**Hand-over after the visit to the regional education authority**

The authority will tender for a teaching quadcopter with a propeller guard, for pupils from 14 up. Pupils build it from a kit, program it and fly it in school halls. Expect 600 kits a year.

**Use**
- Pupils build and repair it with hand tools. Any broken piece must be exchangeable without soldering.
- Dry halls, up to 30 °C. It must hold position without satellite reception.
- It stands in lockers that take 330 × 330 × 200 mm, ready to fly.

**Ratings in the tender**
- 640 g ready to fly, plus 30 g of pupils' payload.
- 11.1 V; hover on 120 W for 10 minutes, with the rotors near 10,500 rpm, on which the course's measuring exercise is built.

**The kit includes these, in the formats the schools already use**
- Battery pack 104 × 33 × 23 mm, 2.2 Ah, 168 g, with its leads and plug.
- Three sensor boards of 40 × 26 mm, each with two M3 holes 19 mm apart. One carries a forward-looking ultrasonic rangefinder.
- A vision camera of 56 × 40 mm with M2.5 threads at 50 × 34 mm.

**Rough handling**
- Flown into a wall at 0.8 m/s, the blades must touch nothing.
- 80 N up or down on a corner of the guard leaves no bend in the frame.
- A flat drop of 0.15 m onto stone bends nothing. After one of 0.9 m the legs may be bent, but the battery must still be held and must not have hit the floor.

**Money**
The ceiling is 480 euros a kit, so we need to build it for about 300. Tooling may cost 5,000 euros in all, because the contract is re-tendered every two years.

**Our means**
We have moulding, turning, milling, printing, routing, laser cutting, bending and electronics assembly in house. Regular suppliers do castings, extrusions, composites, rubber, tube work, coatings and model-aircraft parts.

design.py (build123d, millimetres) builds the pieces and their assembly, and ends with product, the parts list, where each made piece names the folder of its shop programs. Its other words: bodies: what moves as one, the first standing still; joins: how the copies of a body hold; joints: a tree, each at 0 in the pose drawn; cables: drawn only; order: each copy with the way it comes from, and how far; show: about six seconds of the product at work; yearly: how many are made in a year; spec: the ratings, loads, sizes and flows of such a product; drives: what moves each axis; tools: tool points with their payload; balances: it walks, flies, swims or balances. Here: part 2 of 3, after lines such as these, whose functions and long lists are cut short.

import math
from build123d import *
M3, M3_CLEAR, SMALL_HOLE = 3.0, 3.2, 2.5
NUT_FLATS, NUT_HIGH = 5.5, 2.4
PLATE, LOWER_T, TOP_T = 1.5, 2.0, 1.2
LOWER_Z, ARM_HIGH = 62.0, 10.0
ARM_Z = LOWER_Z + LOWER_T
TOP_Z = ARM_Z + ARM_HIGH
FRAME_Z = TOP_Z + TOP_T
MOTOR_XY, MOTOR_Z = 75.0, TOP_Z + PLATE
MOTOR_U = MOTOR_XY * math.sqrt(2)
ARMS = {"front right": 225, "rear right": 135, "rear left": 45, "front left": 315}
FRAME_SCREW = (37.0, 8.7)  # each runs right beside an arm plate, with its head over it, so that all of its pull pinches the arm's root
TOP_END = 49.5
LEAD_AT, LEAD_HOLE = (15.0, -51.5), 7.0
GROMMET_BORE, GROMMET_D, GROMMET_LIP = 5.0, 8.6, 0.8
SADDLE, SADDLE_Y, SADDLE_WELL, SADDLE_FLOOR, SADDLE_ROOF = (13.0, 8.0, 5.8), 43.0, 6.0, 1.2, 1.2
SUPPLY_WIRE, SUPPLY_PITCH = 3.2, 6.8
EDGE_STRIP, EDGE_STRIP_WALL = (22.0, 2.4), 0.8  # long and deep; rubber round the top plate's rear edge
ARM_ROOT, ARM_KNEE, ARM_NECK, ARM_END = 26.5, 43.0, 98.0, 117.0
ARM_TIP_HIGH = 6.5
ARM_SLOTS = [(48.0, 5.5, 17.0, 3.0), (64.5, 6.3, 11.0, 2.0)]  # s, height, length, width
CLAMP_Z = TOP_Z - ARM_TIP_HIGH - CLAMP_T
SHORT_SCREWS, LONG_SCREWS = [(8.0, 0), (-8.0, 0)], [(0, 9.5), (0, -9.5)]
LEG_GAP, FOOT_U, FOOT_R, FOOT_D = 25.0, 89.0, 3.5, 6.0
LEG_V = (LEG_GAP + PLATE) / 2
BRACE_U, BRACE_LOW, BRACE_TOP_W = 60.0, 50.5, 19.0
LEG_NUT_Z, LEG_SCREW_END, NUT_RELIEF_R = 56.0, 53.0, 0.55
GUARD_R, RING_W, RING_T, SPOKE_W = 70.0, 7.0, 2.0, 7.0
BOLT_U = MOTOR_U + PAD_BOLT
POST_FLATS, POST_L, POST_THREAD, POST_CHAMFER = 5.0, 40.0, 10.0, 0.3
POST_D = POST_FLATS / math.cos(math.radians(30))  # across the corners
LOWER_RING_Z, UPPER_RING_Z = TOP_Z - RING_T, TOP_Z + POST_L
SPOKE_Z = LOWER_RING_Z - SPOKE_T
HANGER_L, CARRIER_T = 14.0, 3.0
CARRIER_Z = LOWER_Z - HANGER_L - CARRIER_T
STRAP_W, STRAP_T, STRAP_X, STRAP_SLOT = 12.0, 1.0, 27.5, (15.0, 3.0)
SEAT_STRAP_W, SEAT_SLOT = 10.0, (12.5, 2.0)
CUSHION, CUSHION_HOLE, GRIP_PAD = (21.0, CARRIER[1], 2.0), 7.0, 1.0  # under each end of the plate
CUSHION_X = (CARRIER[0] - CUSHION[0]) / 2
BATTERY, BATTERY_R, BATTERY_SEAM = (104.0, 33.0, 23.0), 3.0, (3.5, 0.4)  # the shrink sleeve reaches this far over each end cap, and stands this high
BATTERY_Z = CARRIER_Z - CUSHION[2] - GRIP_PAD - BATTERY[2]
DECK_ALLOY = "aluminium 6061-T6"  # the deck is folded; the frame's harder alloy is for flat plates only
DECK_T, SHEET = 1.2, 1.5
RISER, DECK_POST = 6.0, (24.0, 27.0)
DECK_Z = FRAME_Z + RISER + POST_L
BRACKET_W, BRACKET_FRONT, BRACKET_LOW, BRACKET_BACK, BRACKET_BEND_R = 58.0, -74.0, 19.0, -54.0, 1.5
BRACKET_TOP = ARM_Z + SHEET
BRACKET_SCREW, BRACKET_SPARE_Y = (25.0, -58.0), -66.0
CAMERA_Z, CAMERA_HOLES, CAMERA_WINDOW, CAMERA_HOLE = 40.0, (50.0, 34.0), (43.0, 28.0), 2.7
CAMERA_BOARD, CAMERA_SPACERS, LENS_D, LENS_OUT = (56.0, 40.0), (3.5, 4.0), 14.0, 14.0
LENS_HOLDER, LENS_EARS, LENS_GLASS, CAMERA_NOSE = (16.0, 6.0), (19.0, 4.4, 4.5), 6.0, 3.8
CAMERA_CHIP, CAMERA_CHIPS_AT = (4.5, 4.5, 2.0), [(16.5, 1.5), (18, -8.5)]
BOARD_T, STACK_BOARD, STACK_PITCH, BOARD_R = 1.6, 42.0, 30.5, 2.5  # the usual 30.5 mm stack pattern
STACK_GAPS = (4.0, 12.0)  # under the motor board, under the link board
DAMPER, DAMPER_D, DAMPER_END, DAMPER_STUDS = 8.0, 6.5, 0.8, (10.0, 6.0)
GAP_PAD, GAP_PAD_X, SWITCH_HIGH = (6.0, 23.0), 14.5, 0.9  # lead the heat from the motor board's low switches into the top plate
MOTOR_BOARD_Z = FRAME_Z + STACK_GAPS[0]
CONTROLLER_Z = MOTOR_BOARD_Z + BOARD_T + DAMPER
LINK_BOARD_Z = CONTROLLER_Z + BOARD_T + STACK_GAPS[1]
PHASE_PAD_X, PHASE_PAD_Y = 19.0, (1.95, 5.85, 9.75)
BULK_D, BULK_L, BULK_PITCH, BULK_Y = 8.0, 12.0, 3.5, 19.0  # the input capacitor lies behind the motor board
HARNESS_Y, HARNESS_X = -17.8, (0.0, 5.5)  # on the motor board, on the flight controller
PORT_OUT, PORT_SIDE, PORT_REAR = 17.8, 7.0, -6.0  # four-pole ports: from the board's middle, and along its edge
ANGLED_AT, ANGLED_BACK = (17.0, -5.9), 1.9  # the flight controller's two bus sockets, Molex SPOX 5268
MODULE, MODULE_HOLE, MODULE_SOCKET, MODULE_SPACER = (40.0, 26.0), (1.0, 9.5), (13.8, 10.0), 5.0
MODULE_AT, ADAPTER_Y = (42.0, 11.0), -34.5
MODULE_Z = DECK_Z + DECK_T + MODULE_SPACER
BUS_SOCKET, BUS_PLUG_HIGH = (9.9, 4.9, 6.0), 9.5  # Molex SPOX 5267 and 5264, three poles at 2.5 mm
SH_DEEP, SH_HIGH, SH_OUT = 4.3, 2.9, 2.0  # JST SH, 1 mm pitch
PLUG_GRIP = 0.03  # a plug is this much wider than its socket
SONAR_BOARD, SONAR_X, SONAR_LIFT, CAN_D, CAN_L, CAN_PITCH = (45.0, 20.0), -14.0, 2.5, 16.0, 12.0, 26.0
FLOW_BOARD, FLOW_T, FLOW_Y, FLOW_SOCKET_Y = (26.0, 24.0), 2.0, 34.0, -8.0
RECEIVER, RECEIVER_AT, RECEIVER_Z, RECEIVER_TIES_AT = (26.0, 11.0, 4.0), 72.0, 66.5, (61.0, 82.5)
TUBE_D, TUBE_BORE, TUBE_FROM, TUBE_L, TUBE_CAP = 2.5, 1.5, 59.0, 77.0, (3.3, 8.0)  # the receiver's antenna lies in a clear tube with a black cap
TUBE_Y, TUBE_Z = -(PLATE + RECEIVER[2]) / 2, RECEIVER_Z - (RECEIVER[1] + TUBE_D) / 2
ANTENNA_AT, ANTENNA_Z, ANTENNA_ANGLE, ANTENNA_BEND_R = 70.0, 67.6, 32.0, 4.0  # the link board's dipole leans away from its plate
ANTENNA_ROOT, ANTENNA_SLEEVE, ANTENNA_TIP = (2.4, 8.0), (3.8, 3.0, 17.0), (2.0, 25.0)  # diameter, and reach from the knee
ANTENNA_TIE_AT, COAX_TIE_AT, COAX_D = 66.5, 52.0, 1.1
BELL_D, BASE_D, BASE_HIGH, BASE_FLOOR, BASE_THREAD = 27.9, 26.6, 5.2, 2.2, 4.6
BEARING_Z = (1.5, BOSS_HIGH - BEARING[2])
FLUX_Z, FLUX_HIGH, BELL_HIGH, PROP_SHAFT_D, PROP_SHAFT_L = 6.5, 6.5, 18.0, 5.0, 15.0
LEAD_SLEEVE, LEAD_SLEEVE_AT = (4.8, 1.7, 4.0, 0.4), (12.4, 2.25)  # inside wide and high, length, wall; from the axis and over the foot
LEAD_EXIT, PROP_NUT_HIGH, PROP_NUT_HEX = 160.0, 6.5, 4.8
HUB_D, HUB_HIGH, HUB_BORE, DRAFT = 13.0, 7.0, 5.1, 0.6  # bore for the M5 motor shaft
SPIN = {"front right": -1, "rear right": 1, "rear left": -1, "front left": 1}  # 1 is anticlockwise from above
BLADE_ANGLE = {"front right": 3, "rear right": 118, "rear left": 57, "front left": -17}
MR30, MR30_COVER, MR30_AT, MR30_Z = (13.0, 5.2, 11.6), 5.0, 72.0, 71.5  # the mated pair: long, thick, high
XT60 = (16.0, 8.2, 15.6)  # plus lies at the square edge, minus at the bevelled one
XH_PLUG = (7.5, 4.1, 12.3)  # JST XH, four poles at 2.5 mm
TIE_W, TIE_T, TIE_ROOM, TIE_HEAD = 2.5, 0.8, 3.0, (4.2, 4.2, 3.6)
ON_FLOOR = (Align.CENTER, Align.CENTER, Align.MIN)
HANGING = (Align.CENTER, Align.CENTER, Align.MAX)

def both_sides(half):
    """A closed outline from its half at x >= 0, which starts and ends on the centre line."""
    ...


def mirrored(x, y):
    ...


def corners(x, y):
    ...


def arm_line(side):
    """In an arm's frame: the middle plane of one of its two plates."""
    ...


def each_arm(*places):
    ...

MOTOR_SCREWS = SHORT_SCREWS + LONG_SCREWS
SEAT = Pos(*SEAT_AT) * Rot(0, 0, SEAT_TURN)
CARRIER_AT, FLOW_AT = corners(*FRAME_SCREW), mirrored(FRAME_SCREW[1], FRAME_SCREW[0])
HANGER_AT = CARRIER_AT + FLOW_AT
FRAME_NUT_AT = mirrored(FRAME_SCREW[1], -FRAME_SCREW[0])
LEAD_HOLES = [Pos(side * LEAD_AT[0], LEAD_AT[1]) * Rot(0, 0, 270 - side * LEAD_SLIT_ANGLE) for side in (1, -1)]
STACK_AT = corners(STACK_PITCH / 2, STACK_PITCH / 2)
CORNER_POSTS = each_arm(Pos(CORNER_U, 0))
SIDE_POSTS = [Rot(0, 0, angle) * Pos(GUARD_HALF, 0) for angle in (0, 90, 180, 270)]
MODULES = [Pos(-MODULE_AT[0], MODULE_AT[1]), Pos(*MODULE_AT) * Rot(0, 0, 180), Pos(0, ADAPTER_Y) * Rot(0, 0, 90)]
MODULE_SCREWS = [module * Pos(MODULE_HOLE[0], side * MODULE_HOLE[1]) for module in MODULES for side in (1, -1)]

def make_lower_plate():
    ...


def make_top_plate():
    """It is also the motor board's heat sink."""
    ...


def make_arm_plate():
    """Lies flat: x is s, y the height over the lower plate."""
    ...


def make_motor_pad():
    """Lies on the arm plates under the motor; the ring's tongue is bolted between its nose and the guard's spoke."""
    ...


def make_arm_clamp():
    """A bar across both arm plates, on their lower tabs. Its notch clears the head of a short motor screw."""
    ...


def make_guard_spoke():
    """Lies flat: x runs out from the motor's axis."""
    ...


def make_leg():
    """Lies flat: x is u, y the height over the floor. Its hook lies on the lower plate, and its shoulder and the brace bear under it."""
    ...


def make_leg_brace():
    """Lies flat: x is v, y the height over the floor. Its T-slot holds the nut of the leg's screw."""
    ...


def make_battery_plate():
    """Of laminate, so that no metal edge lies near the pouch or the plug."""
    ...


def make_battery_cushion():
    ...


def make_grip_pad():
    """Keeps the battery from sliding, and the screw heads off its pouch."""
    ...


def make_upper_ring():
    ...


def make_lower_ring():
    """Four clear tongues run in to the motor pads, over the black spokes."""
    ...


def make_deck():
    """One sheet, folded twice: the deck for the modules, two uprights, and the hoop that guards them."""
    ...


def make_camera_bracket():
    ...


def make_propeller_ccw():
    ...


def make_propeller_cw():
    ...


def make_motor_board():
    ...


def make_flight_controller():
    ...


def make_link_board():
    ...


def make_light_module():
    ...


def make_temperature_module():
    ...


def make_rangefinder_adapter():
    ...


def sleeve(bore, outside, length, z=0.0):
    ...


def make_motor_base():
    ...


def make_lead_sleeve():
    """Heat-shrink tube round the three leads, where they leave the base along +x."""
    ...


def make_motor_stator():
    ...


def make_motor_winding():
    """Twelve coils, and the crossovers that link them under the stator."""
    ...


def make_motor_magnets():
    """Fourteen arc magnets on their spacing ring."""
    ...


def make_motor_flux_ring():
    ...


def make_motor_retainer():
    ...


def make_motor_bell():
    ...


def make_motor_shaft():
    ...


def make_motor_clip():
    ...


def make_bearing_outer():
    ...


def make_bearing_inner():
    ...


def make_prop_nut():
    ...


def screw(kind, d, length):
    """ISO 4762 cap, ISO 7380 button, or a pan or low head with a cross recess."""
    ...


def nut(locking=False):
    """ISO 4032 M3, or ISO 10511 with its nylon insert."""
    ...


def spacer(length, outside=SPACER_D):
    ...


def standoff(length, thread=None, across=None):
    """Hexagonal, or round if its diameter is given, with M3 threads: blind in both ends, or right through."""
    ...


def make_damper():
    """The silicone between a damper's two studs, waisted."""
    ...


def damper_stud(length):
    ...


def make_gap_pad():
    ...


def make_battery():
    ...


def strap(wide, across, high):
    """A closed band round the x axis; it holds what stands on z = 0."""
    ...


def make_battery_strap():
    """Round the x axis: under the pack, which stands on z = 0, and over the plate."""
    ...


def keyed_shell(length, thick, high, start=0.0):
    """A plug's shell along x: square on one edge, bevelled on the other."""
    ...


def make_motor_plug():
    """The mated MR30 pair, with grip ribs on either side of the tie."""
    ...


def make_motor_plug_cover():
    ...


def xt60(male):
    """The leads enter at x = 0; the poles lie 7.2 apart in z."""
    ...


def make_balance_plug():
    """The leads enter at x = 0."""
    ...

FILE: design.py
def make_grommet():
    """Split along -x, so that it goes round a lead."""
    with BuildPart() as grommet:
        add(sleeve(GROMMET_BORE, LEAD_HOLE, LOWER_T))
        for z in (-GROMMET_LIP, LOWER_T):
            add(sleeve(GROMMET_BORE, GROMMET_D, GROMMET_LIP, z))
        Box(GROMMET_D, 0.2, 4 * LOWER_T, align=(Align.MAX, Align.CENTER, Align.CENTER), mode=Mode.SUBTRACT)
    return grommet.part


def make_supply_plug_cover():
    with BuildPart() as cover:
        add(keyed_shell(7, *XT60[1:], start=-7))
        fillet(cover.edges().filter_by(Axis.X), 1.8)
        fillet(cover.edges().group_by(Axis.X)[0], 1)
        with BuildSketch(Plane.YZ):
            with Locations((0, 3.6), (0, -3.6)):
                Circle(2.2)
        extrude(amount=-7, mode=Mode.SUBTRACT)
    return cover.part


def make_tie_saddle():
    """The tie runs through it along x, over the screw's head."""
    with BuildPart() as saddle:
        with BuildSketch():
            RectangleRounded(*SADDLE[:2], 1.5)
        extrude(amount=SADDLE[2])
        with Locations((0, 0, SADDLE[2])):
            CounterBoreHole(M3_CLEAR / 2, SADDLE_WELL / 2, SADDLE[2] - SADDLE_FLOOR)
        with Locations((0, 0, SADDLE[2] - SADDLE_ROOF)):
            Box(SADDLE[0], TIE_W + 0.5, TIE_T + 0.4, align=HANGING, mode=Mode.SUBTRACT)
    return saddle.part


def make_edge_strip():
    """A channel along x, round a sheet that stands on z = 0 and ends at y = 0."""
    (length, deep), wall = EDGE_STRIP, EDGE_STRIP_WALL
    with BuildPart() as strip:
        with BuildSketch(Plane.YZ):
            with Locations((-deep, TOP_T / 2)):
                RectangleRounded(deep + wall, TOP_T + 2 * wall, wall / 2, align=(Align.MIN, Align.CENTER))
                Rectangle(deep, TOP_T, align=(Align.MIN, Align.CENTER), mode=Mode.SUBTRACT)
        extrude(amount=length / 2, both=True)
    return strip.part


def loop_tie(loop, head, turn=0):
    """Drawn tight round a loop of (y, z) points. Its head stands on the point head: upright, or turned about x."""
    with BuildPart() as tie:
        with BuildSketch(Plane.YZ):
            inside = Polygon(*loop, align=None)
            offset(amount=TIE_T)
            add(inside, mode=Mode.SUBTRACT)
        extrude(amount=TIE_W / 2, both=True)
        with Locations(Pos(0, *head) * Rot(turn, 0, 0)):
            Box(*TIE_HEAD, align=ON_FLOOR)
    return tie.part


def make_arm_tie():
    """Round an arm plate and the plug beside it; y = 0 is the plate's middle plane."""
    plate, plug, low, top = PLATE / 2, PLATE / 2 + MR30[1], MR30_Z - MR30[2] / 2, MR30_Z + MR30[2] / 2
    bevel = MR30[1] / 4
    return loop_tie([(-plate, low), (plug, low), (plug, top - bevel), (plug - bevel, top), (plate + bevel, top), (-plate, TOP_Z)], ((plate + plug) / 2, top))


def arm_edge(s):
    """Height of an arm plate's lower edge over the floor."""
    return ARM_Z + (ARM_HIGH - ARM_TIP_HIGH) * (s - ARM_KNEE) / (ARM_NECK - ARM_KNEE)


def make_receiver_tie():
    """Round an arm plate, the receiver outside it, the lead on top of that and the antenna's tube below."""
    plate, face, top, sole = PLATE / 2, -PLATE / 2 - RECEIVER[2], RECEIVER_Z + RECEIVER[1] / 2, TUBE_Z - TUBE_D / 2
    loop = [(plate, arm_edge(RECEIVER_TIES_AT[0] - TIE_W)), (plate, TOP_Z), (-plate, TOP_Z), (face, top + 1), (face, top - RECEIVER[1] + 0.5), (TUBE_Y - 1, sole), (TUBE_Y + 1, sole)]
    return loop_tie(loop, (face, top - TIE_HEAD[1] / 2), turn=90)


def make_antenna_tie():
    """Through an arm plate's short slot, round the strip below it and the dipole's root."""
    (_, high, _, width), plate, root = ARM_SLOTS[1], PLATE / 2, PLATE / 2 + ANTENNA_ROOT[0]
    low, top = arm_edge(ANTENNA_TIE_AT - TIE_W / 2), ARM_Z + high - width / 2
    return loop_tie([(-plate, low), (root - 1, low), (root, low + 1), (root, top - 0.6), (root - 1.2, top), (-plate, top)], (plate, low), turn=180)


def make_coax_tie():
    """Through an arm plate's long slot, round the strip above it and the dipole's lead."""
    (_, high, _, width), plate, lead = ARM_SLOTS[0], PLATE / 2, PLATE / 2 + COAX_D
    low = ARM_Z + high + width / 2
    return loop_tie([(-plate, low), (lead, low), (lead, TOP_Z), (-plate, TOP_Z)], (lead, (low + TOP_Z) / 2), turn=-90)


def make_supply_tie():
    """Through the saddle, whose top is z = 0, and over both supply leads. Its head lies at the side, out of the memory card's way."""
    end, lead = SADDLE[0] / 2, (SUPPLY_PITCH + SUPPLY_WIRE) / 2
    return loop_tie(both_sides([(0, -SADDLE_ROOF), (end, -SADDLE_ROOF), (end, 0), (lead - 0.3, SUPPLY_WIRE), (0, SUPPLY_WIRE)]), (-end, -SADDLE_ROOF / 2), turn=90)


def flat_tie(wide, high):
    """Round what stands on z = 0 and runs along x, with its head on top."""
    with BuildPart() as tie:
        with BuildSketch(Plane.YZ):
            with Locations((0, high / 2)):
                RectangleRounded(wide + 2 * TIE_T, high + 2 * TIE_T, TIE_T)
                Rectangle(wide, high, mode=Mode.SUBTRACT)
        extrude(amount=TIE_W / 2, both=True)
        with Locations((0, 0, high)):
            Box(*TIE_HEAD, align=ON_FLOOR)
    return tie.part


def make_post_tie():
    """Round a post and the bus lead beside it, at +x."""
    corner, flat = POST_D / 2, POST_FLATS / 2
    loop = [(-corner, 0), (-corner / 2, -flat), (corner + TIE_ROOM - 1, -flat), (corner + TIE_ROOM, 0), (corner + TIE_ROOM - 1, flat), (-corner / 2, flat)]
    with BuildPart() as tie:
        with BuildSketch():
            inside = Polygon(*loop, align=None)
            offset(amount=TIE_T)
            add(inside, mode=Mode.SUBTRACT)
        extrude(amount=TIE_W / 2, both=True)
        with Locations((1, flat + TIE_HEAD[1] / 2 + 0.2, 0)):
            Box(*TIE_HEAD)
    return tie.part


def make_bus_socket():
    with BuildPart() as socket:
        Box(*BUS_SOCKET, align=ON_FLOOR)
        with Locations((0, 0, 1.5)):
            Box(BUS_SOCKET[0] - 1.4, BUS_SOCKET[1] - 1.4, BUS_SOCKET[2], align=ON_FLOOR, mode=Mode.SUBTRACT)
        with Locations((0, BUS_SOCKET[1] / 2, 3)):
            Box(3, 2, BUS_SOCKET[2], align=ON_FLOOR, mode=Mode.SUBTRACT)  # keyway
    return socket.part


def make_angled_bus_socket():
    """Lies on its side, with its bent pins under a hood behind it."""
    with BuildPart() as socket:
        add(make_bus_socket())
        Box(*BUS_SOCKET[:2], ANGLED_BACK, align=HANGING)
    return socket.part


def make_bus_plug():
    with BuildPart() as plug:
        with Locations((0, 0, 1.5)):
            Box(BUS_SOCKET[0] - 1.4 + PLUG_GRIP, BUS_SOCKET[1] - 1.4, BUS_PLUG_HIGH - 1.5, align=ON_FLOOR)
        with Locations((0, 0, BUS_PLUG_HIGH)):
            Box(BUS_SOCKET[0], BUS_SOCKET[1] - 1, 1.5, align=HANGING)
            with GridLocations(2.5, 0, 3, 1):
                Box(1.8, 2, 2.5, align=HANGING, mode=Mode.SUBTRACT)
        with Locations((0, BUS_SOCKET[1] / 2 - 0.7, 3.2)):
            Box(2.8, 1.4, 4.8, align=ON_FLOOR)  # key
    return plug.part


def sh_socket(poles):
    """Lies on its board, mouth toward -y."""
    with BuildPart() as socket:
        Box(poles + 2, SH_DEEP, SH_HIGH, align=ON_FLOOR)
        with Locations((0, -1, 0.5)):
            Box(poles + 0.8, SH_DEEP, SH_HIGH - 1, align=ON_FLOOR, mode=Mode.SUBTRACT)
    return socket.part


def sh_plug(poles):
    with BuildPart() as plug:
        with Locations((0, -1, 0.5)):
            Box(poles + 0.8 + PLUG_GRIP, SH_DEEP, SH_HIGH - 1, align=ON_FLOOR)
        with Locations((0, -(SH_DEEP + SH_OUT) / 2, 0.1)):
            Box(poles + 2, SH_OUT, SH_HIGH - 0.2, align=ON_FLOOR)
    return plug.part


def make_sonar_board():
    """Lies flat, cans up; its pins leave the edge at -y."""
    with BuildPart() as board:
        with BuildSketch():
            RectangleRounded(*SONAR_BOARD, 0.8)
            with GridLocations(SONAR_BOARD[0] - 3.6, SONAR_BOARD[1] - 3.6, 2, 2):
                Circle(0.9, mode=Mode.SUBTRACT)
        extrude(amount=BOARD_T)
    return board.part


def make_sonar_header():
    with BuildPart() as header:
        with Locations((0, -SONAR_BOARD[1] / 2 - SONAR_LIFT, 0)):
            Box(10.2, SONAR_LIFT + 3, 2.5, align=(Align.CENTER, Align.MIN, Align.MAX))
    return header.part


def make_sonar_can():
    with BuildPart() as can:
        Cylinder(CAN_D / 2, CAN_L, align=ON_FLOOR)
        fillet(can.edges().sort_by(Axis.Z)[-1], 0.6)
        with Locations((0, 0, 0.5)):
            Cylinder(CAN_D / 2 - 1.7, CAN_L, align=ON_FLOOR, mode=Mode.SUBTRACT)
    return can.part


def make_sonar_mesh():
    with BuildPart() as mesh:
        with Locations((0, 0, CAN_L - 1)):
            Cylinder(CAN_D / 2 - 1.7, 0.4, align=HANGING)
            Cone(2.5, 1, 0.6, align=ON_FLOOR)
    return mesh.part


def make_camera_board():
    """The camera's parts lie flat, lens up; z = 0 is the back of the bracket's face."""
    with BuildPart() as board:
        with BuildSketch():
            RectangleRounded(*CAMERA_BOARD, 2)
            with GridLocations(*CAMERA_HOLES, 2, 2):
                Circle(CAMERA_HOLE / 2, mode=Mode.SUBTRACT)
        extrude(amount=-SHEET)
    return board.part


def make_camera_chip():
    with BuildPart() as chip:
        Box(*CAMERA_CHIP, align=ON_FLOOR)
    return chip.part


def make_camera_processor():
    with BuildPart() as module:
        Box(CAMERA_BOARD[0] - 2, 16, CAMERA_SPACERS[1] - 1, align=ON_FLOOR)
    return module.part


def make_camera_pillar():
    """Through both boards, tapped M2.5 in front."""
    front, between = CAMERA_SPACERS
    with BuildPart() as post:
        Cylinder(CAMERA_HOLE / 2, front + between + 2 * SHEET, align=HANGING)
        Cylinder(CAMERA_NOSE / 2, front, align=HANGING)
        for z, length in ((-front - SHEET, between), (-front - between - 2 * SHEET, 1)):
            with Locations((0, 0, z)):
                Cylinder(2.1, length, align=HANGING)
        Cylinder(1.25, front - 0.3, align=HANGING, mode=Mode.SUBTRACT)
    return post.part


def make_camera_lens():
    """M12 x 0.5 lens in its square holder."""
    front, tip = CAMERA_SPACERS[0], SHEET + LENS_OUT
    with BuildPart() as lens:
        with Locations((0, 0, -front)):
            Box(LENS_HOLDER[0], *LENS_HOLDER, align=ON_FLOOR)
        with BuildSketch(Plane.XY.offset(-front)):
            SlotCenterToCenter(*LENS_EARS[:2], rotation=90)
            with GridLocations(0, LENS_EARS[0], 1, 2):
                Circle(0.8, mode=Mode.SUBTRACT)
        extrude(amount=LENS_EARS[2])
        Cylinder(LENS_D / 2, tip - 5, align=ON_FLOOR)
        with Locations((0, 0, tip - 8.5)), PolarLocations(LENS_D / 2, 20):
            Box(0.7, 0.8, 4, align=ON_FLOOR, mode=Mode.SUBTRACT)  # focusing grip
        Cylinder(LENS_D / 2 - 0.4, tip, align=ON_FLOOR)
        with Locations((0, 0, tip)):
            Cone(LENS_GLASS / 2, LENS_D / 2 - 1.6, 1.2, align=HANGING, mode=Mode.SUBTRACT)
    return lens.part


def make_camera_glass():
    with BuildPart() as glass:
        with BuildSketch(Plane.XZ):
            with BuildLine():
                Polyline((0, 0.7), (0, 0), (LENS_GLASS / 2, 0), (LENS_GLASS / 2, 0.1))
                RadiusArc((LENS_GLASS / 2, 0.1), (0, 0.7), -7.8)
            make_face()
        revolve(axis=Axis.Z)
    return glass.part


def make_camera_socket():
    with BuildPart() as socket:
        Box(10, 5, 3.4, align=ON_FLOOR)
    return socket.part


def make_camera_header():
    with BuildPart() as header:
        Box(24, 2, 0.8, align=ON_FLOOR)
        with GridLocations(2.5, 0, 9, 1):
            Box(0.7, 0.7, 3.2, align=ON_FLOOR)
    return header.part


def make_flow_sensor():
    """Optical flow camera and laser rangefinder on one board, looking down."""
    with BuildPart() as sensor:
        with BuildSketch():
            RectangleRounded(*FLOW_BOARD, 2)
            with Locations(*mirrored(FRAME_SCREW[1], FRAME_SCREW[0] - FLOW_Y)):
                Circle(M3_CLEAR / 2, mode=Mode.SUBTRACT)
        extrude(amount=-FLOW_T)
        with Locations((0, 5, -FLOW_T)):
            Cylinder(4, 5, align=HANGING)
        with Locations((0, -6, -FLOW_T)):
            Box(5, 2.5, 1.5, align=HANGING)
        with Locations((0, FLOW_SOCKET_Y, 0)):
            add(sh_socket(4))
    return sensor.part


def make_bulk_capacitor():
    """Lies along y behind the board, on its two leads."""
    can_y = STACK_BOARD / 2 + 1
    with BuildPart() as capacitor:
        with BuildSketch(Plane.XZ.offset(-can_y)):
            Circle(BULK_D / 2)
        extrude(amount=-BULK_L)
        fillet(capacitor.edges().filter_by(GeomType.CIRCLE), 0.5)
        with Locations(*mirrored(BULK_PITCH / 2, BULK_Y - 1)):
            Box(0.6, can_y - BULK_Y + 1, 0.6, align=(Align.CENTER, Align.MIN, Align.MIN))
    return capacitor.part


def make_receiver():
    with BuildPart() as receiver:
        Box(*RECEIVER, align=ON_FLOOR)
        fillet(receiver.edges().filter_by(Axis.X), 1)
    return receiver.part


def make_antenna_cap():
    """Stretched over the tube, which ends at z = 0."""
    across, length = TUBE_CAP
    with BuildPart() as cap:
        with Locations((0, 0, 1)):
            Cylinder(across / 2, length, align=HANGING)
        fillet(cap.edges().sort_by(Axis.Z)[-1], 0.8)
        Cylinder((TUBE_D - PLUG_GRIP) / 2, length, align=HANGING, mode=Mode.SUBTRACT)
    return cap.part


def make_link_antenna():
    """A sleeved dipole; its root lies along -x from the knee."""
    lean = Rot(0, 0, ANTENNA_ANGLE) * Rot(0, 90, 0)
    with BuildPart() as antenna:
        with BuildLine() as path:
            FilletPolyline((-ANTENNA_ROOT[1], 0), (0, 0), (lean * Pos(0, 0, ANTENNA_SLEEVE[1])).position, radius=ANTENNA_BEND_R)
        with BuildSketch(Plane.YZ.offset(-ANTENNA_ROOT[1])):
            Circle(ANTENNA_ROOT[0] / 2)
        sweep(path=path.wire())
        for across, start, end in (ANTENNA_SLEEVE, (ANTENNA_TIP[0], ANTENNA_SLEEVE[2], ANTENNA_TIP[1])):
            with Locations(lean * Pos(0, 0, start)):
                Cylinder(across / 2, end - start, align=ON_FLOOR)
    return antenna.part


# ================================================================ places
def up(z):
    return Pos(0, 0, z)


def at_points(points, z):
    return [Pos(x, y, z) for x, y in points]


OVER = Rot(180, 0, 0)
UPRIGHT = Rot(90, 0, 0) * up(-PLATE / 2)  # a flat plate stood on its edge, about its middle plane
PLUG_SIDE = {"front right": -1, "rear right": 1, "rear left": -1, "front left": 1}  # the arm plate nearer the craft's side
MOTORS = each_arm(Pos(MOTOR_U, 0, MOTOR_Z))
ROTORS = {arm: Pos(motor.position) * Rot(0, 0, BLADE_ANGLE[arm]) for arm, motor in zip(ARMS, MOTORS)}
ARM_TIES = [Rot(0, 0, ARMS[arm]) * arm_line(side) * Pos(MR30_AT, 0) * Rot(0, 0, 90 + 90 * side) for arm, side in PLUG_SIDE.items()]
MOTOR_PLUGS = [tie * Pos(0, (PLATE + MR30[1]) / 2, MR30_Z) for tie in ARM_TIES]
BUS_PORTS = [module * Pos(MODULE_SOCKET[0], side * MODULE_SOCKET[1], MODULE_Z + BOARD_T) * Rot(0, 0, 90 - 90 * side) for module in MODULES for side in (1, -1)]
HARNESS_PORTS = [Pos(x, HARNESS_Y, z + BOARD_T) for x, z in zip(HARNESS_X, (MOTOR_BOARD_Z, CONTROLLER_Z))]
ON_CONTROLLER = up(CONTROLLER_Z + BOARD_T)
# On the flight controller: flow sensor (right), receiver (rear), link board (left); and the link board's own
PORTS = [ON_CONTROLLER * Rot(0, 0, -90) * Pos(PORT_SIDE, -PORT_OUT), ON_CONTROLLER * Pos(PORT_REAR, PORT_OUT) * Rot(0, 0, 180),
         *[Pos(PORT_OUT, PORT_SIDE, z + BOARD_T) * Rot(0, 0, 90) for z in (CONTROLLER_Z, LINK_BOARD_Z)]]
FLOW_SENSOR = Pos(0, FLOW_Y, LOWER_Z - HANGER_L)
FLOW_PORT = FLOW_SENSOR * Pos(0, FLOW_SOCKET_Y)
# The right one feeds the modules; the left one is spare
ANGLED_SEATS = [ON_CONTROLLER * Rot(0, 0, turn) * Pos(*ANGLED_AT) * Rot(0, 0, 90) for turn in (180, 0)]
ANGLED_PORTS = [seat * Pos(0, (BUS_SOCKET[2] - ANGLED_BACK) / 2, BUS_SOCKET[1] / 2) * Rot(90, 0, 0) for seat in ANGLED_SEATS]
SONAR = Pos(0, ADAPTER_Y + SONAR_X - 1.3, MODULE_Z + BOARD_T + SONAR_LIFT + SONAR_BOARD[1] / 2) * Rot(90, 0, 0)
CANS = [SONAR * Pos(x, 0, BOARD_T) for x in (-CAN_PITCH / 2, CAN_PITCH / 2)]
CAMERA = Pos(0, BRACKET_FRONT + SHEET, CAMERA_Z) * Rot(90, 0, 0)
CAMERA_CORNERS = [CAMERA * Pos(x, y) for x, y in corners(CAMERA_HOLES[0] / 2, CAMERA_HOLES[1] / 2)]
CAMERA_BACK = -sum(CAMERA_SPACERS) - 2 * SHEET
CAMERA_PORT = CAMERA * Pos(13, -2, CAMERA_BACK) * OVER * Rot(0, 0, 180)
# The XT60 pair is the craft's main switch, and is drawn pulled. For flight it is mated and held by the plug strap, 47 mm under the blades:
# the supply leads then hang behind the frame in a bow of 11 mm radius, 3 mm clear of the edge strip and 16 mm under the blades, which they are too short to reach
BATTERY_PLUG = Pos(122, 44, 37) * Rot(0, 0, 32)
SUPPLY_PLUG = Pos(-6, 104, 54) * Rot(0, 0, 110) * Rot(0, 68, 0) * OVER
BALANCE_PLUG = Pos(45, -(BATTERY[1] + XH_PLUG[1]) / 2, BATTERY_Z + BATTERY[2] / 2) * Rot(0, 180, 0)
POST_TIES = [Pos(-DECK_POST[0], DECK_POST[1], z) * Rot(0, 0, 240) for z in (94, 110)] + [Pos(DECK_POST[0], -DECK_POST[1], 91) * Rot(0, 0, 180)]
RECEIVER_ARM, ANTENNA_ARM = [Rot(0, 0, ARMS[arm]) * arm_line(-1) for arm in ("rear right", "front left")]
RECEIVER_PLACE = RECEIVER_ARM * Pos(RECEIVER_AT, -PLATE / 2, RECEIVER_Z) * Rot(90, 0, 0)
TUBE = RECEIVER_ARM * Pos(TUBE_FROM, TUBE_Y, TUBE_Z) * Rot(0, 90, 0)
ANTENNA = ANTENNA_ARM * Pos(ANTENNA_AT, (PLATE + ANTENNA_ROOT[0]) / 2, ANTENNA_Z)
SADDLE_PLACE = Pos(0, SADDLE_Y, FRAME_Z)
CARRIER_ENDS = [Rot(0, 0, turn) * Pos(CUSHION_X, 0) for turn in (0, 180)]
LEAD_TIE_X, LEAD_TIE_Y, LEAD_TIE_Z, LEAD_ROOM = (-8.0, 10.0), 29.0, 133.0, (4.8, 1.8)  # two ties gather the lead that crosses the deck
LOOP_TIE = Pos(13, 8, 148)  # and a third the loop to the adapter

if __name__ == "__main__":
    arm_plate, motor_pad, clamp, spoke, leg, brace = make_arm_plate(), make_motor_pad(), make_arm_clamp(), make_guard_spoke(), make_leg(), make_leg_brace()
    post, foot, hanger, stack_post = standoff(POST_L, POST_THREAD), standoff(LEG_GAP, POST_THREAD, FOOT_D), standoff(HANGER_L), standoff(STACK_GAPS[1])
    ccw, cw, prop_nut = make_propeller_ccw(), make_propeller_cw(), make_prop_nut()
    base, stator, winding, outer, inner = make_motor_base(), make_motor_stator(), make_motor_winding(), make_bearing_outer(), make_bearing_inner()
    bell, flux_ring, magnets, retainer, shaft, clip = make_motor_bell(), make_motor_flux_ring(), make_motor_magnets(), make_motor_retainer(), make_motor_shaft(), make_motor_clip()
    frame_screw, bolt, leg_screw = screw("cap", 3, 20), screw("cap", 3, 14), screw("cap", 3, 10)
    motor_screw, pad_screw, button, riser_screw = screw("button", 3, 14), screw("button", 3, 10), screw("button", 3, 8), screw("button", 3, 14)
    post_screw, corner_screw, module_screw, stack_screw, camera_screw = screw("low", 3, 8), screw("low", 3, 12), screw("pan", 3, 12), screw("pan", 3, 6), screw("button", 2.5, 4)
    plain_nut, lock_nut = nut(), nut(locking=True)
    riser, low_spacer, module_spacer, spoke_spacer = spacer(RISER), spacer(STACK_GAPS[0]), spacer(MODULE_SPACER), spacer(RING_T)
    cushion, grip_pad, battery_strap, receiver_tie = make_battery_cushion(), make_grip_pad(), make_battery_strap(), make_receiver_tie()
    damper, low_stud, high_stud, gap_pad, lead_tie = make_damper(), *map(damper_stud, DAMPER_STUDS), make_gap_pad(), flat_tie(*LEAD_ROOM)
    motor_plug, plug_cover, arm_tie, post_tie = make_motor_plug(), make_motor_plug_cover(), make_arm_tie(), make_post_tie()
    bus_socket, bus_plug, wide_socket, wide_plug, port_socket, port_plug = make_bus_socket(), make_bus_plug(), sh_socket(8), sh_plug(8), sh_socket(4), sh_plug(4)
    can, mesh, camera_board, camera_pillar = make_sonar_can(), make_sonar_mesh(), make_camera_board(), make_camera_pillar()
    camera_chip, camera_spacer = make_camera_chip(), sleeve(CAMERA_NOSE, 5.4, CAMERA_SPACERS[0], -CAMERA_SPACERS[0])
    angled_socket, grommet, lead_sleeve = make_angled_bus_socket(), make_grommet(), make_lead_sleeve()
    assembly = Compound(children=[
        up(LOWER_Z) * make_lower_plate(),  # Lower plate-1
        *[place * up(LOWER_Z) * grommet for place in LEAD_HOLES],  # Grommet
        up(TOP_Z) * make_top_plate(),  # Top plate-1
        *[place * arm_plate for place in each_arm(*[arm_line(side) * up(ARM_Z) * UPRIGHT for side in (1, -1)])],  # Arm plate
        *[place * frame_screw for place in at_points(HANGER_AT + FRAME_NUT_AT, FRAME_Z)],  # Frame screw, thread lock
        *[place * OVER * lock_nut for place in at_points(FRAME_NUT_AT, LOWER_Z)],  # Lock nut
        *[place * leg for place in each_arm(*[Pos(0, side * LEG_V) * UPRIGHT for side in (1, -1)])],  # Leg
        *[place * brace for place in each_arm(Pos(BRACE_U, 0) * Rot(0, 0, 90) * UPRIGHT)],  # Leg brace

        *[place * plain_nut for place in each_arm(Pos(BRACE_U, 0, LEG_NUT_Z))],  # Leg nut
        *[place * leg_screw for place in each_arm(Pos(BRACE_U, 0, ARM_Z))],  # Leg screw, thread lock
        *[place * foot for place in each_arm(Pos(FOOT_U, LEG_GAP / 2, FOOT_R) * Rot(90, 0, 0))],  # Foot
        *[place * post_screw for place in each_arm(*[Pos(FOOT_U, side * (LEG_GAP / 2 + PLATE), FOOT_R) * Rot(-90 * side, 0, 0) for side in (1, -1)])],  # Foot screw
        *[place * motor_pad for place in each_arm(Pos(MOTOR_U, 0, TOP_Z))],  # Motor pad
        *[place * clamp for place in each_arm(Pos(MOTOR_U, 0, CLAMP_Z))],  # Arm clamp
        *[place * OVER * motor_screw for place in each_arm(*[Pos(MOTOR_U + u, v, CLAMP_Z) for u, v in LONG_SCREWS])],  # Motor screw, thread lock
        *[place * OVER * pad_screw for place in each_arm(*[Pos(MOTOR_U + u, v, SPOKE_Z) for u, v in SHORT_SCREWS])],  # Pad screw, thread lock
        *[place * spoke_spacer for place in each_arm(*[Pos(MOTOR_U + u, v, LOWER_RING_Z) for u, v in SHORT_SCREWS])],  # Spoke spacer
        *[motor * base for motor in MOTORS],  # Motor base
        *[motor * Rot(0, 0, LEAD_EXIT) * lead_sleeve for motor in MOTORS],  # Motor lead sleeve
        *[motor * stator for motor in MOTORS],  # Motor stator
        *[motor * winding for motor in MOTORS],  # Motor winding
        *[motor * up(z) * outer for motor in MOTORS for z in BEARING_Z],  # Motor bearing outer ring
        *[motor * up(z) * inner for motor in MOTORS for z in BEARING_Z],  # Motor bearing inner ring
        *[rotor * shaft for arm, rotor in ROTORS.items() if SPIN[arm] < 0],  # Left-hand motor shaft
        *[rotor * shaft for arm, rotor in ROTORS.items() if SPIN[arm] > 0],  # Motor shaft
        *[rotor * clip for rotor in ROTORS.values()],  # Motor shaft clip
        *[rotor * bell for rotor in ROTORS.values()],  # Motor bell
        *[rotor * flux_ring for rotor in ROTORS.values()],  # Motor flux ring
        *[rotor * magnets for rotor in ROTORS.values()],  # Motor rotor magnets
        *[rotor * retainer for rotor in ROTORS.values()],  # Motor magnet retainer
        *[rotor * up(BELL_HIGH) * cw for arm, rotor in ROTORS.items() if SPIN[arm] < 0],  # Propeller CW
        *[rotor * up(BELL_HIGH) * ccw for arm, rotor in ROTORS.items() if SPIN[arm] > 0],  # Propeller CCW
        *[rotor * up(BELL_HIGH + HUB_HIGH) * prop_nut for arm, rotor in ROTORS.items() if SPIN[arm] < 0],  # Black lock nut
        *[rotor * up(BELL_HIGH + HUB_HIGH) * prop_nut for arm, rotor in ROTORS.items() if SPIN[arm] > 0],  # Bright lock nut
        *[place * spoke for place in each_arm(Pos(MOTOR_U, 0, SPOKE_Z))],  # Guard spoke
        up(LOWER_RING_Z) * make_lower_ring(),  # Lower guard ring-1
        up(UPPER_RING_Z) * make_upper_ring(),  # Upper guard ring-1
        *[place * bolt for place in each_arm(Pos(BOLT_U, 0, MOTOR_Z))],  # Spoke screw
        *[place * OVER * lock_nut for place in each_arm(Pos(BOLT_U, 0, SPOKE_Z))],  # Lock nut
        *[place * up(TOP_Z) * post for place in CORNER_POSTS + SIDE_POSTS],  # Post
        *[place * up(UPPER_RING_Z + RING_T) * post_screw for place in CORNER_POSTS + SIDE_POSTS],  # Guard screw
        *[place * up(LOWER_RING_Z) * OVER * post_screw for place in SIDE_POSTS],  # Guard screw
        *[place * up(SPOKE_Z) * OVER * corner_screw for place in CORNER_POSTS],  # Corner screw
        *[place * hanger for place in at_points(HANGER_AT, LOWER_Z - HANGER_L)],  # Hanger
        up(CARRIER_Z) * make_battery_plate(),  # Battery plate-1
        FLOW_SENSOR * make_flow_sensor(),  # Optical flow sensor-1
        *[place * OVER * stack_screw for place in at_points(FLOW_AT, LOWER_Z - HANGER_L - FLOW_T)],  # Sensor screw
        *[place * OVER * button for place in at_points(CARRIER_AT, CARRIER_Z)],  # Button screw
        *[place * up(CARRIER_Z - CUSHION[2]) * cushion for place in CARRIER_ENDS],  # Battery cushion
        *[place * up(BATTERY_Z + BATTERY[2]) * grip_pad for place in CARRIER_ENDS],  # Grip pad
        up(BATTERY_Z) * make_battery(),  # Battery-1
        *[place * battery_strap for place in at_points(mirrored(STRAP_X, 0), BATTERY_Z)],  # Battery strap
        SEAT * up(CARRIER_Z - XT60[2]) * strap(SEAT_STRAP_W, XT60[1], XT60[2] + CARRIER_T),  # Plug strap-1
        BATTERY_PLUG * xt60(male=False),  # Battery plug-1
        BALANCE_PLUG * make_balance_plug(),  # Balance plug-1
        SADDLE_PLACE * make_tie_saddle(),  # Tie saddle-1
        SADDLE_PLACE * up(SADDLE_FLOOR) * stack_screw,  # Saddle screw-1
        SADDLE_PLACE * up(-TOP_T) * OVER * plain_nut,  # Saddle nut-1
        SADDLE_PLACE * up(SADDLE[2]) * Rot(0, 0, 90) * make_supply_tie(),  # Supply tie-1
        Pos(0, TOP_END, TOP_Z) * make_edge_strip(),  # Edge strip-1
        SUPPLY_PLUG * xt60(male=True),  # Supply plug-1
        SUPPLY_PLUG * make_supply_plug_cover(),  # Supply plug cover-1
        *[place * OVER * plain_nut for place in at_points(STACK_AT, TOP_Z)],  # Stack nut
        *[place * low_spacer for place in at_points(STACK_AT, FRAME_Z)],  # Lower stack spacer
        *[place * gap_pad for place in at_points(mirrored(GAP_PAD_X, 0), FRAME_Z)],  # Thermal pad
        up(MOTOR_BOARD_Z) * make_motor_board(),  # Motor board-1
        up(MOTOR_BOARD_Z + BOARD_T) * make_bulk_capacitor(),  # Input capacitor-1
        *[place * low_stud for place in at_points(STACK_AT, MOTOR_BOARD_Z + BOARD_T)],  # Lower damper stud, thread lock
        *[place * damper for place in at_points(STACK_AT, MOTOR_BOARD_Z + BOARD_T + DAMPER_END)],  # Stack damper
        *[place * OVER * high_stud for place in at_points(STACK_AT, CONTROLLER_Z)],  # Upper damper stud
        up(CONTROLLER_Z) * make_flight_controller(),  # Flight controller-1
        *[place * stack_post for place in at_points(STACK_AT, CONTROLLER_Z + BOARD_T)],  # Upper stack spacer
        up(LINK_BOARD_Z) * make_link_board(),  # Link board-1
        *[place * stack_screw for place in at_points(STACK_AT, LINK_BOARD_Z + BOARD_T)],  # Stack screw
        *[place * wide_socket for place in HARNESS_PORTS],  # Harness socket
        *[place * wide_plug for place in HARNESS_PORTS],  # Harness plug
        *[place * port_socket for place in PORTS],  # Port socket
        *[place * port_plug for place in (*PORTS, FLOW_PORT)],  # Port plug
        *[place * motor_plug for place in MOTOR_PLUGS],  # Motor plug
        *[place * Rot(0, 0, turn) * plug_cover for place in MOTOR_PLUGS for turn in (0, 180)],  # Motor plug cover
        *[place * arm_tie for place in ARM_TIES],  # Arm tie
        RECEIVER_PLACE * make_receiver(),  # Radio receiver-1
        TUBE * sleeve(TUBE_BORE, TUBE_D, TUBE_L),  # Antenna tube-1
        TUBE * up(TUBE_L) * make_antenna_cap(),  # Antenna cap-1
        *[RECEIVER_ARM * Pos(s, 0) * receiver_tie for s in RECEIVER_TIES_AT],  # Receiver tie
        ANTENNA * make_link_antenna(),  # Link antenna-1
        ANTENNA_ARM * Pos(ANTENNA_TIE_AT, 0) * make_antenna_tie(),  # Antenna tie-1
        ANTENNA_ARM * Pos(COAX_TIE_AT, 0) * make_coax_tie(),  # Coax tie-1
        *[place * OVER * riser_screw for place in at_points(corners(*DECK_POST), TOP_Z)],  # Riser screw
        *[place * riser for place in at_points(corners(*DECK_POST), FRAME_Z)],  # Riser
        *[place * post for place in at_points(corners(*DECK_POST), FRAME_Z + RISER)],  # Post
        *[place * post_tie for place in POST_TIES],  # Post tie
        up(DECK_Z) * make_deck(),  # Deck-1
        *[place * button for place in at_points(corners(*DECK_POST), DECK_Z + DECK_T)],  # Button screw
        *[place * up(DECK_Z + DECK_T) * module_spacer for place in MODULE_SCREWS],  # Module spacer
        MODULES[0] * up(MODULE_Z) * make_light_module(),  # Light module-1
        MODULES[1] * up(MODULE_Z) * make_temperature_module(),  # Temperature module-1
        MODULES[2] * up(MODULE_Z) * make_rangefinder_adapter(),  # Rangefinder adapter-1
        *[place * up(MODULE_Z + BOARD_T) * module_screw for place in MODULE_SCREWS],  # Module screw
        *[place * up(DECK_Z) * OVER * plain_nut for place in MODULE_SCREWS],  # Module nut
        *[place * bus_socket for place in BUS_PORTS],  # Bus socket
        *[place * angled_socket for place in ANGLED_PORTS],  # Angled bus socket
        *[place * bus_plug for place in (*BUS_PORTS, CAMERA_PORT, ANGLED_PORTS[0])],  # Bus plug
        *[place * up(-LEAD_ROOM[1] / 2) * lead_tie for place in (*[Pos(x, LEAD_TIE_Y, LEAD_TIE_Z) for x in LEAD_TIE_X], LOOP_TIE)],  # Lead tie
        SONAR * make_sonar_board(),  # Ultrasonic rangefinder-1
        SONAR * make_sonar_header(),  # Ultrasonic header-1
        *[place * can for place in CANS],  # Ultrasonic transducer
        *[place * mesh for place in CANS],  # Transducer mesh
        Location() * make_camera_bracket(),  # Camera bracket-1
        *[place * button for place in at_points(mirrored(*BRACKET_SCREW), BRACKET_TOP)],  # Button screw
        *[place * OVER * lock_nut for place in at_points(mirrored(*BRACKET_SCREW), LOWER_Z)],  # Lock nut
        CAMERA * up(-CAMERA_SPACERS[0]) * camera_board,  # Camera board-1
        CAMERA * up(CAMERA_BACK + SHEET) * camera_board,  # Camera back board-1
        CAMERA * Pos(0, -4, CAMERA_BACK + SHEET) * make_camera_processor(),  # Camera processor-1
        *[CAMERA * place * camera_chip for place in at_points(CAMERA_CHIPS_AT, -CAMERA_SPACERS[0])],  # Camera chip
        *[place * camera_spacer for place in CAMERA_CORNERS],  # Camera spacer
        *[place * camera_pillar for place in CAMERA_CORNERS],  # Camera pillar
        CAMERA * make_camera_lens(),  # Camera lens-1
        CAMERA * up(SHEET + LENS_OUT - 1.2) * make_camera_glass(),  # Camera glass-1
        CAMERA * Pos(13, 10.5, -CAMERA_SPACERS[0]) * make_camera_socket(),  # Camera socket-1
        CAMERA_PORT * bus_socket,  # Camera bus socket-1
        CAMERA * Pos(-7, -12.8, -CAMERA_SPACERS[0]) * make_camera_header(),  # Camera header-1
        *[place * up(SHEET) * camera_screw for place in CAMERA_CORNERS],  # Camera screw, thread lock
    ])


# ================================================================ product
def copies(name, *numbers):
    return [f"{name}-{n}" for n in numbers]


def run(name, first, last):
    return copies(name, *range(first, last + 1))


def made(folder, material, finish, **more):
    return {"folder": folder, "material": material, "finish": finish, **more}


def bought(name, finish, material, grams, **more):
    return {"bought": name, "finish": finish, "material": material, "grams": grams, **more}


def standard(name):
    return {"bought": name, "finish": "zinc steel"}


def cross_screw(head, length, grams, finish="nickel", material="steel"):
    return bought(f"{head} head screw M3x{length}", finish, material, grams, threads=[thread(True, 3, 0.5, (0, 0, 0), (0, 0, -length))])


def thread(male, d, pitch, start, end, **more):
    return {"male": male, "d": d, "pitch": pitch, "from": list(start), "to": list(end), **more}


def tapped(length, depth=None):
    """A standoff's M3 threads: in both ends, or right through."""
    return [thread(False, 3, 0.5, (0, 0, a), (0, 0, b)) for a, b in ([(0, depth), (length, length - depth)] if depth else [(0, length)])]


def prop_thread(male, **more):
    start, end = (BELL_HIGH + PROP_SHAFT_L, BELL_HIGH + HUB_HIGH - 2) if male else (0, PROP_NUT_HEX)
    return [thread(male, 5, 0.8, (0, 0, start), (0, 0, end), **more)]


LAMINATE, BLACK, WHITE, IVORY, YELLOW, RED = "FR4", "#1b1b1e plastic", "#f1efec plastic", "#e6dccb plastic", "#e3a21a plastic", "#b3202c paint"
ALLOY, ANODISED, SMOKE = "aluminium 7075-T6", "#1b1b1e anodised", "#453d38 clear plastic"
MOTOR = "brushless outrunner motor 2205, 2300 rpm/V, 11.1 V 20 A, sensorless"  # sold in pairs, with a right-hand and a left-hand thread
DAMPER_UNIT = "silicone anti-vibration mount 6.5 x 8 with M3 studs, 3 N/mm"
SONAR_UNIT, CAMERA_UNIT = "ultrasonic rangefinder HC-SR04 5 V", "machine vision camera with M12 lens, 12 V 1 W"
PACK = "lithium-polymer battery 3S 11.1 V 2.2 Ah 40C, with balance lead"
MR30_UNIT, XT60_UNIT = "MR30 three-pole connector pair, 15 A lasting, 30 A peak", "XT60H male connector, 30 A lasting, 60 A peak"
NYLON_NUT = bought("nylon hexagon nut M3", BLACK, "PA6", 0.05, threads=[thread(False, 3, 0.5, (0, 0, 0), (0, 0, NUT_HIGH))])

pieces = {
    "Lower plate": made("lower_plate", ALLOY, ANODISED),
    "Top plate": made("top_plate", ALLOY, ANODISED),
    "Arm plate": made("arm_plate", ALLOY, ANODISED),
    "Motor pad": made("motor_pad", ALLOY, ANODISED),
    "Arm clamp": made("arm_clamp", ALLOY, ANODISED),
    "Guard spoke": made("guard_spoke", ALLOY, ANODISED),
    "Leg": made("leg", ALLOY, ANODISED),
    "Leg brace": made("leg_brace", ALLOY, ANODISED),
    "Battery plate": made("battery_plate", LAMINATE, BLACK),
    "Battery cushion": made("battery_cushion", "foam", "black foam"),
    "Grip pad": made("grip_pad", "rubber", "black rubber"),
    "Lower guard ring": made("lower_ring", "PC", "clear"),
    "Upper guard ring": made("upper_ring", "PC", "clear"),
    "Deck": made("deck", DECK_ALLOY, "#232327 paint"),
    "Camera bracket": made("camera_bracket", "aluminium 5052-H32", "#232327 paint"),
    "Motor board": made("motor_board", "FR4", "black plastic"),
    "Flight controller": made("flight_controller", "FR4", "#14694a plastic"),
    "Link board": made("link_board", "FR4", "black plastic"),
    "Light module": made("light_module", "FR4", "#1f5596 plastic"),
    "Temperature module": made("temperature_module", "FR4", "#1f5596 plastic"),
    "Rangefinder adapter": made("rangefinder_adapter", "FR4", "#14694a plastic"),
    "Motor base": bought(MOTOR, RED, "aluminium", 3.6, threads=[thread(False, 3, 0.5, (*hole, 0), (*hole, BASE_THREAD)) for hole in MOTOR_SCREWS]),
    "Motor lead sleeve": bought(MOTOR, "black rubber", "rubber", 0.05),
    "Motor stator": bought(MOTOR, "#39463c paint", "steel", 6.0),
    "Motor winding": bought(MOTOR, "copper", "copper", 4.6),
    "Motor bearing outer ring": bought(MOTOR, "steel", "steel", 0.6),
    "Motor bearing inner ring": bought(MOTOR, "steel", "steel", 0.2),
    "Motor shaft": bought(MOTOR, "steel", "steel", 2.6, threads=prop_thread(True)),
    "Left-hand motor shaft": bought(MOTOR, "steel", "steel", 2.6, threads=prop_thread(True, left=True)),
    "Motor shaft clip": bought(MOTOR, "blackened steel", "steel", 0.1),
    "Motor bell": bought(MOTOR, "black paint", "aluminium", 2.0),
    "Motor flux ring": bought(MOTOR, "black paint", "steel", 4.6),
    "Motor rotor magnets": bought(MOTOR, "nickel", "neodymium", 4.6),
    "Motor magnet retainer": bought(MOTOR, RED, "aluminium", 0.4),
    "Propeller CW": bought("three-blade propeller 4.9 x 4.5 inch, clockwise, balanced, bore 5", SMOKE, "PC", 3.6),
    "Propeller CCW": bought("three-blade propeller 4.9 x 4.5 inch, anticlockwise, balanced, bore 5", SMOKE, "PC", 3.6),
    # A propeller's drag tightens its nut: the clockwise ones have left-hand threads. The shaft stands 1.5 mm out of the nylon insert
    "Black lock nut": bought("flanged nylon-insert nut M5 left-hand", "black paint", "aluminium", 0.6, threads=prop_thread(False, left=True)),
    "Bright lock nut": bought("flanged nylon-insert nut M5", "aluminium", "aluminium", 0.6, threads=prop_thread(False)),
    "Post": bought("nylon hexagon standoff M3 x 40, 5 across flats", WHITE, "PA6", 0.8, threads=tapped(POST_L, POST_THREAD)),
    "Foot": bought("nylon round standoff M3 x 25, 6 across", "#e4e1d8 plastic", "PA6", 0.65, threads=tapped(LEG_GAP, POST_THREAD)),
    "Hanger": bought("aluminium hexagon standoff M3 x 14, 5 across flats", ANODISED, "aluminium", 0.56, threads=tapped(HANGER_L)),
    # Thread lock keeps 4 mm from the polycarbonate: the guard's own screws hold by the grip of the nylon posts, or by a lock nut
    "Frame screw, thread lock": standard("ISO4762 M3x20"),
    "Spoke screw": standard("ISO4762 M3x14"),
    "Leg screw, thread lock": standard("ISO4762 M3x10"),
    "Riser screw": standard("ISO7380 M3x14"),
    "Motor screw, thread lock": standard("ISO7380 M3x14"),
    "Pad screw, thread lock": standard("ISO7380 M3x10"),
    "Button screw": standard("ISO7380 M3x8"),
    "Guard screw": cross_screw("cross-recessed low", 8, 0.63),
    "Corner screw": cross_screw("cross-recessed low", 12, 0.85),
    "Foot screw": cross_screw("cross-recessed low", 8, 0.63),
    "Stack screw": cross_screw("nylon pan", 6, 0.1, BLACK, "PA6"),
    "Sensor screw": cross_screw("nylon pan", 6, 0.1, BLACK, "PA6"),
    "Saddle screw": cross_screw("nylon pan", 6, 0.1, BLACK, "PA6"),
    "Camera screw, thread lock": standard("ISO7380 M2.5x4"),
    "Module screw": cross_screw("nylon pan", 12, 0.15, BLACK, "PA6"),
    "Module nut": NYLON_NUT,
    "Saddle nut": NYLON_NUT,
    "Lock nut": standard("ISO10511 M3"),
    "Leg nut": standard("ISO4032 M3"),
    "Stack nut": standard("ISO4032 M3"),
    "Riser": bought("nylon spacer 3.2 x 6 x 6", BLACK, "PA6", 0.14),
    "Spoke spacer": bought("aluminium spacer 3.2 x 6 x 2", ANODISED, "aluminium", 0.11),
    "Stack damper": bought(DAMPER_UNIT, "black rubber", "silicone", 0.2),
    "Lower damper stud, thread lock": bought(DAMPER_UNIT, "brass", "brass", 0.65, threads=[thread(True, 3, 0.5, (0, 0, 0), (0, 0, -DAMPER_STUDS[0]))]),
    "Upper damper stud": bought(DAMPER_UNIT, "brass", "brass", 0.5, threads=[thread(True, 3, 0.5, (0, 0, 0), (0, 0, -DAMPER_STUDS[1]))]),
    "Thermal pad": bought("thermal gap pad 6 x 23 x 3.5, 6 W/mK, insulating", "#8d9096 rubber", "silicone", 1.4),
    "Grommet": bought("split grommet, bore 5, for a 7 mm hole in 2 mm sheet", "black rubber", "rubber", 0.1),
    "Edge strip": bought("self-adhesive edge channel for 1.2 mm sheet, 22 long", "black rubber", "rubber", 0.15),
    "Tie saddle": bought("screw-down cable tie saddle 13 x 8, M3", BLACK, "PA6", 0.45),
    "Lower stack spacer": bought("nylon spacer 3.2 x 6 x 4", WHITE, "PA6", 0.09),
    "Upper stack spacer": bought("nylon hexagon standoff M3 x 12, 5 across flats", WHITE, "PA6", 0.22, threads=tapped(STACK_GAPS[1])),
    "Module spacer": bought("nylon spacer 3.2 x 6 x 5", WHITE, "PA6", 0.12),
    "Battery": bought(PACK, "#2b2d31 plastic", "plastic", 168),
    "Balance plug": bought(PACK, WHITE, "PA6", 0.4),
    "Battery strap": bought("hook-and-loop strap 12 x 200 with buckle", "black fabric", "fabric", 1.8),
    "Plug strap": bought("hook-and-loop strap 10 x 80", "black fabric", "fabric", 0.5),
    "Battery plug": bought("XT60 female connector, 30 A lasting, 60 A peak", YELLOW, "PA6", 3.3),
    "Supply plug": bought(XT60_UNIT, YELLOW, "PA6", 3.3),
    "Supply plug cover": bought(XT60_UNIT, "#55565a plastic", "PA6", 0.5),
    "Motor plug": bought(MR30_UNIT, YELLOW, "PA6", 2.2),
    "Motor plug cover": bought(MR30_UNIT, "#333438 plastic", "PA6", 0.2),
    "Arm tie": bought("cable tie 2.5 x 100", BLACK, "PA6", 0.15),
    "Post tie": bought("cable tie 2.5 x 60", BLACK, "PA6", 0.1),
    "Receiver tie": bought("cable tie 2.5 x 60", BLACK, "PA6", 0.1),
    "Lead tie": bought("cable tie 2.5 x 60", BLACK, "PA6", 0.1),
    "Supply tie": bought("cable tie 2.5 x 60", BLACK, "PA6", 0.1),
    "Antenna tie": bought("cable tie 2.5 x 60", BLACK, "PA6", 0.1),
    "Coax tie": bought("cable tie 2.5 x 60", BLACK, "PA6", 0.1),
    "Harness socket": bought("JST SH socket SM08B, 8 poles 1 A", IVORY, "PA6", 0.15),
    "Harness plug": bought("JST SH plug SHR-08V, 8 poles 1 A", WHITE, "PA6", 0.1),
    "Port socket": bought("JST SH socket SM04B, 4 poles 1 A", IVORY, "PA6", 0.1),
    "Port plug": bought("JST SH plug SHR-04V, 4 poles 1 A", WHITE, "PA6", 0.06),
    "Bus socket": bought("Molex SPOX socket 5267-03, 3 A", IVORY, "PA6", 0.3),
    "Angled bus socket": bought("Molex SPOX socket 5268-03, right angle, 3 A", IVORY, "PA6", 0.4),
    "Bus plug": bought("Molex SPOX plug 5264-03, 3 A", IVORY, "PA6", 0.3),
    "Input capacitor": bought("low-ESR electrolytic capacitor 470 uF 25 V", BLACK, "aluminium", 1),
    "Radio receiver": bought("2.4 GHz radio receiver 5 V", WHITE, "plastic", 2),
    "Antenna tube": bought("antenna tube 2.5 x 1.5, 77 long", "clear", "PA6", 0.27),
    "Antenna cap": bought("end cap for a 2.5 mm tube", "black rubber", "rubber", 0.04),
    "Link antenna": bought("2.4 GHz sleeve dipole antenna with 1.1 mm coaxial lead and U.FL plug", "#232327 plastic", "brass", 0.5),
    "Optical flow sensor": bought("optical flow sensor with laser rangefinder 5 V", "black plastic", "FR4", 3),
    "Ultrasonic rangefinder": bought(SONAR_UNIT, "#2a68b0 plastic", "FR4", 4),
    "Ultrasonic header": bought(SONAR_UNIT, BLACK, "brass", 0.3),
    "Ultrasonic transducer": bought(SONAR_UNIT, "aluminium", "aluminium", 2),
    "Transducer mesh": bought(SONAR_UNIT, "#3c3c40 paint", "steel", 0.1),
    "Camera board": bought(CAMERA_UNIT, "#1d4a80 plastic", "FR4", 6.2),
    "Camera back board": bought(CAMERA_UNIT, BLACK, "FR4", 6.2),
    "Camera processor": bought(CAMERA_UNIT, "#46527a plastic", "FR4", 1.4),
    "Camera chip": bought(CAMERA_UNIT, BLACK, "plastic", 0.1),
    "Camera spacer": bought(CAMERA_UNIT, WHITE, "PA6", 0.05),
    "Camera glass": bought(CAMERA_UNIT, "#3a4150 paint", "glass", 0.05),
    "Camera pillar": bought(CAMERA_UNIT, "nickel", "brass", 0.7, threads=[thread(False, 2.5, 0.45, (0, 0, 0), (0, 0, 0.3 - CAMERA_SPACERS[0]))]),
    "Camera lens": bought(CAMERA_UNIT, BLACK, "plastic", 4),
    "Camera socket": bought(CAMERA_UNIT, IVORY, "PA6", 0.2),
    "Camera bus socket": bought(CAMERA_UNIT, IVORY, "PA6", 0.3),
    "Camera header": bought(CAMERA_UNIT, "nickel", "brass", 0.3),
}

# ---- Rotors
PROPELLER = {"front right": ("Propeller CW-1", "Black lock nut-1"), "rear right": ("Propeller CCW-1", "Bright lock nut-1"),
             "rear left": ("Propeller CW-2", "Black lock nut-2"), "front left": ("Propeller CCW-2", "Bright lock nut-2")}
SHAFTS = ["Left-hand motor shaft-1", "Motor shaft-1", "Left-hand motor shaft-2", "Motor shaft-2"]


def fixed_parts(n):
    return [f"Motor {part}-{n}" for part in ("base", "lead sleeve", "stator", "winding")] + copies("Motor bearing outer ring", 2 * n - 1, 2 * n)


def turning_parts(n):
    return [SHAFTS[n - 1]] + [f"Motor {part}-{n}" for part in ("shaft clip", "bell", "flux ring", "rotor magnets", "magnet retainer")] + copies("Motor bearing inner ring", 2 * n - 1, 2 * n)


# ---- Cables
def bundle(d, colours, *stations):
    """Wires side by side. Each station is a point of their middle line and the step from one wire to the next."""
    wires = []
    for k, colour in enumerate(colours):
        points = [Vector(at) + Vector(step) * (k - (len(colours) - 1) / 2) for at, step in stations]
        ways = [((b - p).normalized() + (p - a).normalized()) for a, p, b in zip(points, points[1:], points[2:])]
        ways = [points[1] - points[0], *ways, points[-1] - points[-2]]
        wires.append({"d": d, "finish": f"{colour} rubber", "through": [["frame", list(p), list(way.normalized())] for p, way in zip(points, ways)]})
    return wires


def single(d, colour, *points):
    return bundle(d, [colour], *[(point, (0, 0, 0)) for point in points])


def placed(place, *stations):
    return [((place * Pos(at)).position, (place * Pos(step)).position - place.position) for at, step in stations]


def phase_leads(arm, plug, motor):
    """From the motor board to the plug, and from the plug into the motor."""
    sx, sy, side = math.copysign(1, motor.position.X), math.copysign(1, motor.position.Y), PLUG_SIDE[arm]
    pad, pitch, z = (sx * PHASE_PAD_X, sy * PHASE_PAD_Y[1]), PHASE_PAD_Y[1] - PHASE_PAD_Y[0], MOTOR_BOARD_Z + BOARD_T + 1
    inboard, outboard, pole = side * (MR30[0] / 2 + 1), -side * (MR30[0] / 2 + 1), (0, 0, 2.7)
    feed = bundle(2, ("#d5303a", "#18181a", "#4f86dc"), ((*pad, z), (0, sy * pitch, 0)), ((sx * 24, pad[1], z), (0, sy * pitch, 0)), ((sx * 33, sy * 8, z), (-sx * 1, sy * 2.2, 0.5)),
                  ((sx * 41, sy * 15, z - 0.5), (-sx * 1, sy * 1, 1.7)), ((sx * 46, sy * 23, z - 6), (0, 0, 2.5)), *placed(plug, ((inboard + side * 5, 0, 0), pole), ((inboard, 0, 0), pole)))
    crossing = [((-21.5, 8.5, -1), (0.4, 0.8, 1.5))] if side > 0 else [((-21, -7, -2), (0.9, -0.4, 1.4)), ((-19.5, 0.5, 1.2), (1.4, -0.4, 0.9))]
    tails = bundle(1.5, ("#18181a",) * 3, *placed(plug, ((outboard, 0, 0), pole), ((outboard - side * 3, 0, 0), pole)), *placed(motor, *crossing),
                   *placed(motor * Rot(0, 0, LEAD_EXIT), *[((LEAD_SLEEVE_AT[0] + out, 0, LEAD_SLEEVE_AT[1]), (0, -1.5 * side, 0)) for out in (LEAD_SLEEVE[2] + 0.5, 0)],
                           ((10.8, -1, 3.4), (0, -1.6 * side, 0)), ((7.8, -2.4, 4.8), (0, -1.6 * side, 0))))
    return feed + tails


def from_bus(place):
    """A lead's first wire always goes to the socket's first pin."""
    return placed(place, ((0, 0, BUS_PLUG_HIGH - 2.5), (2.5, 0, 0)), ((0, 0, BUS_PLUG_HIGH + 2), (2.2, 0, 0)))
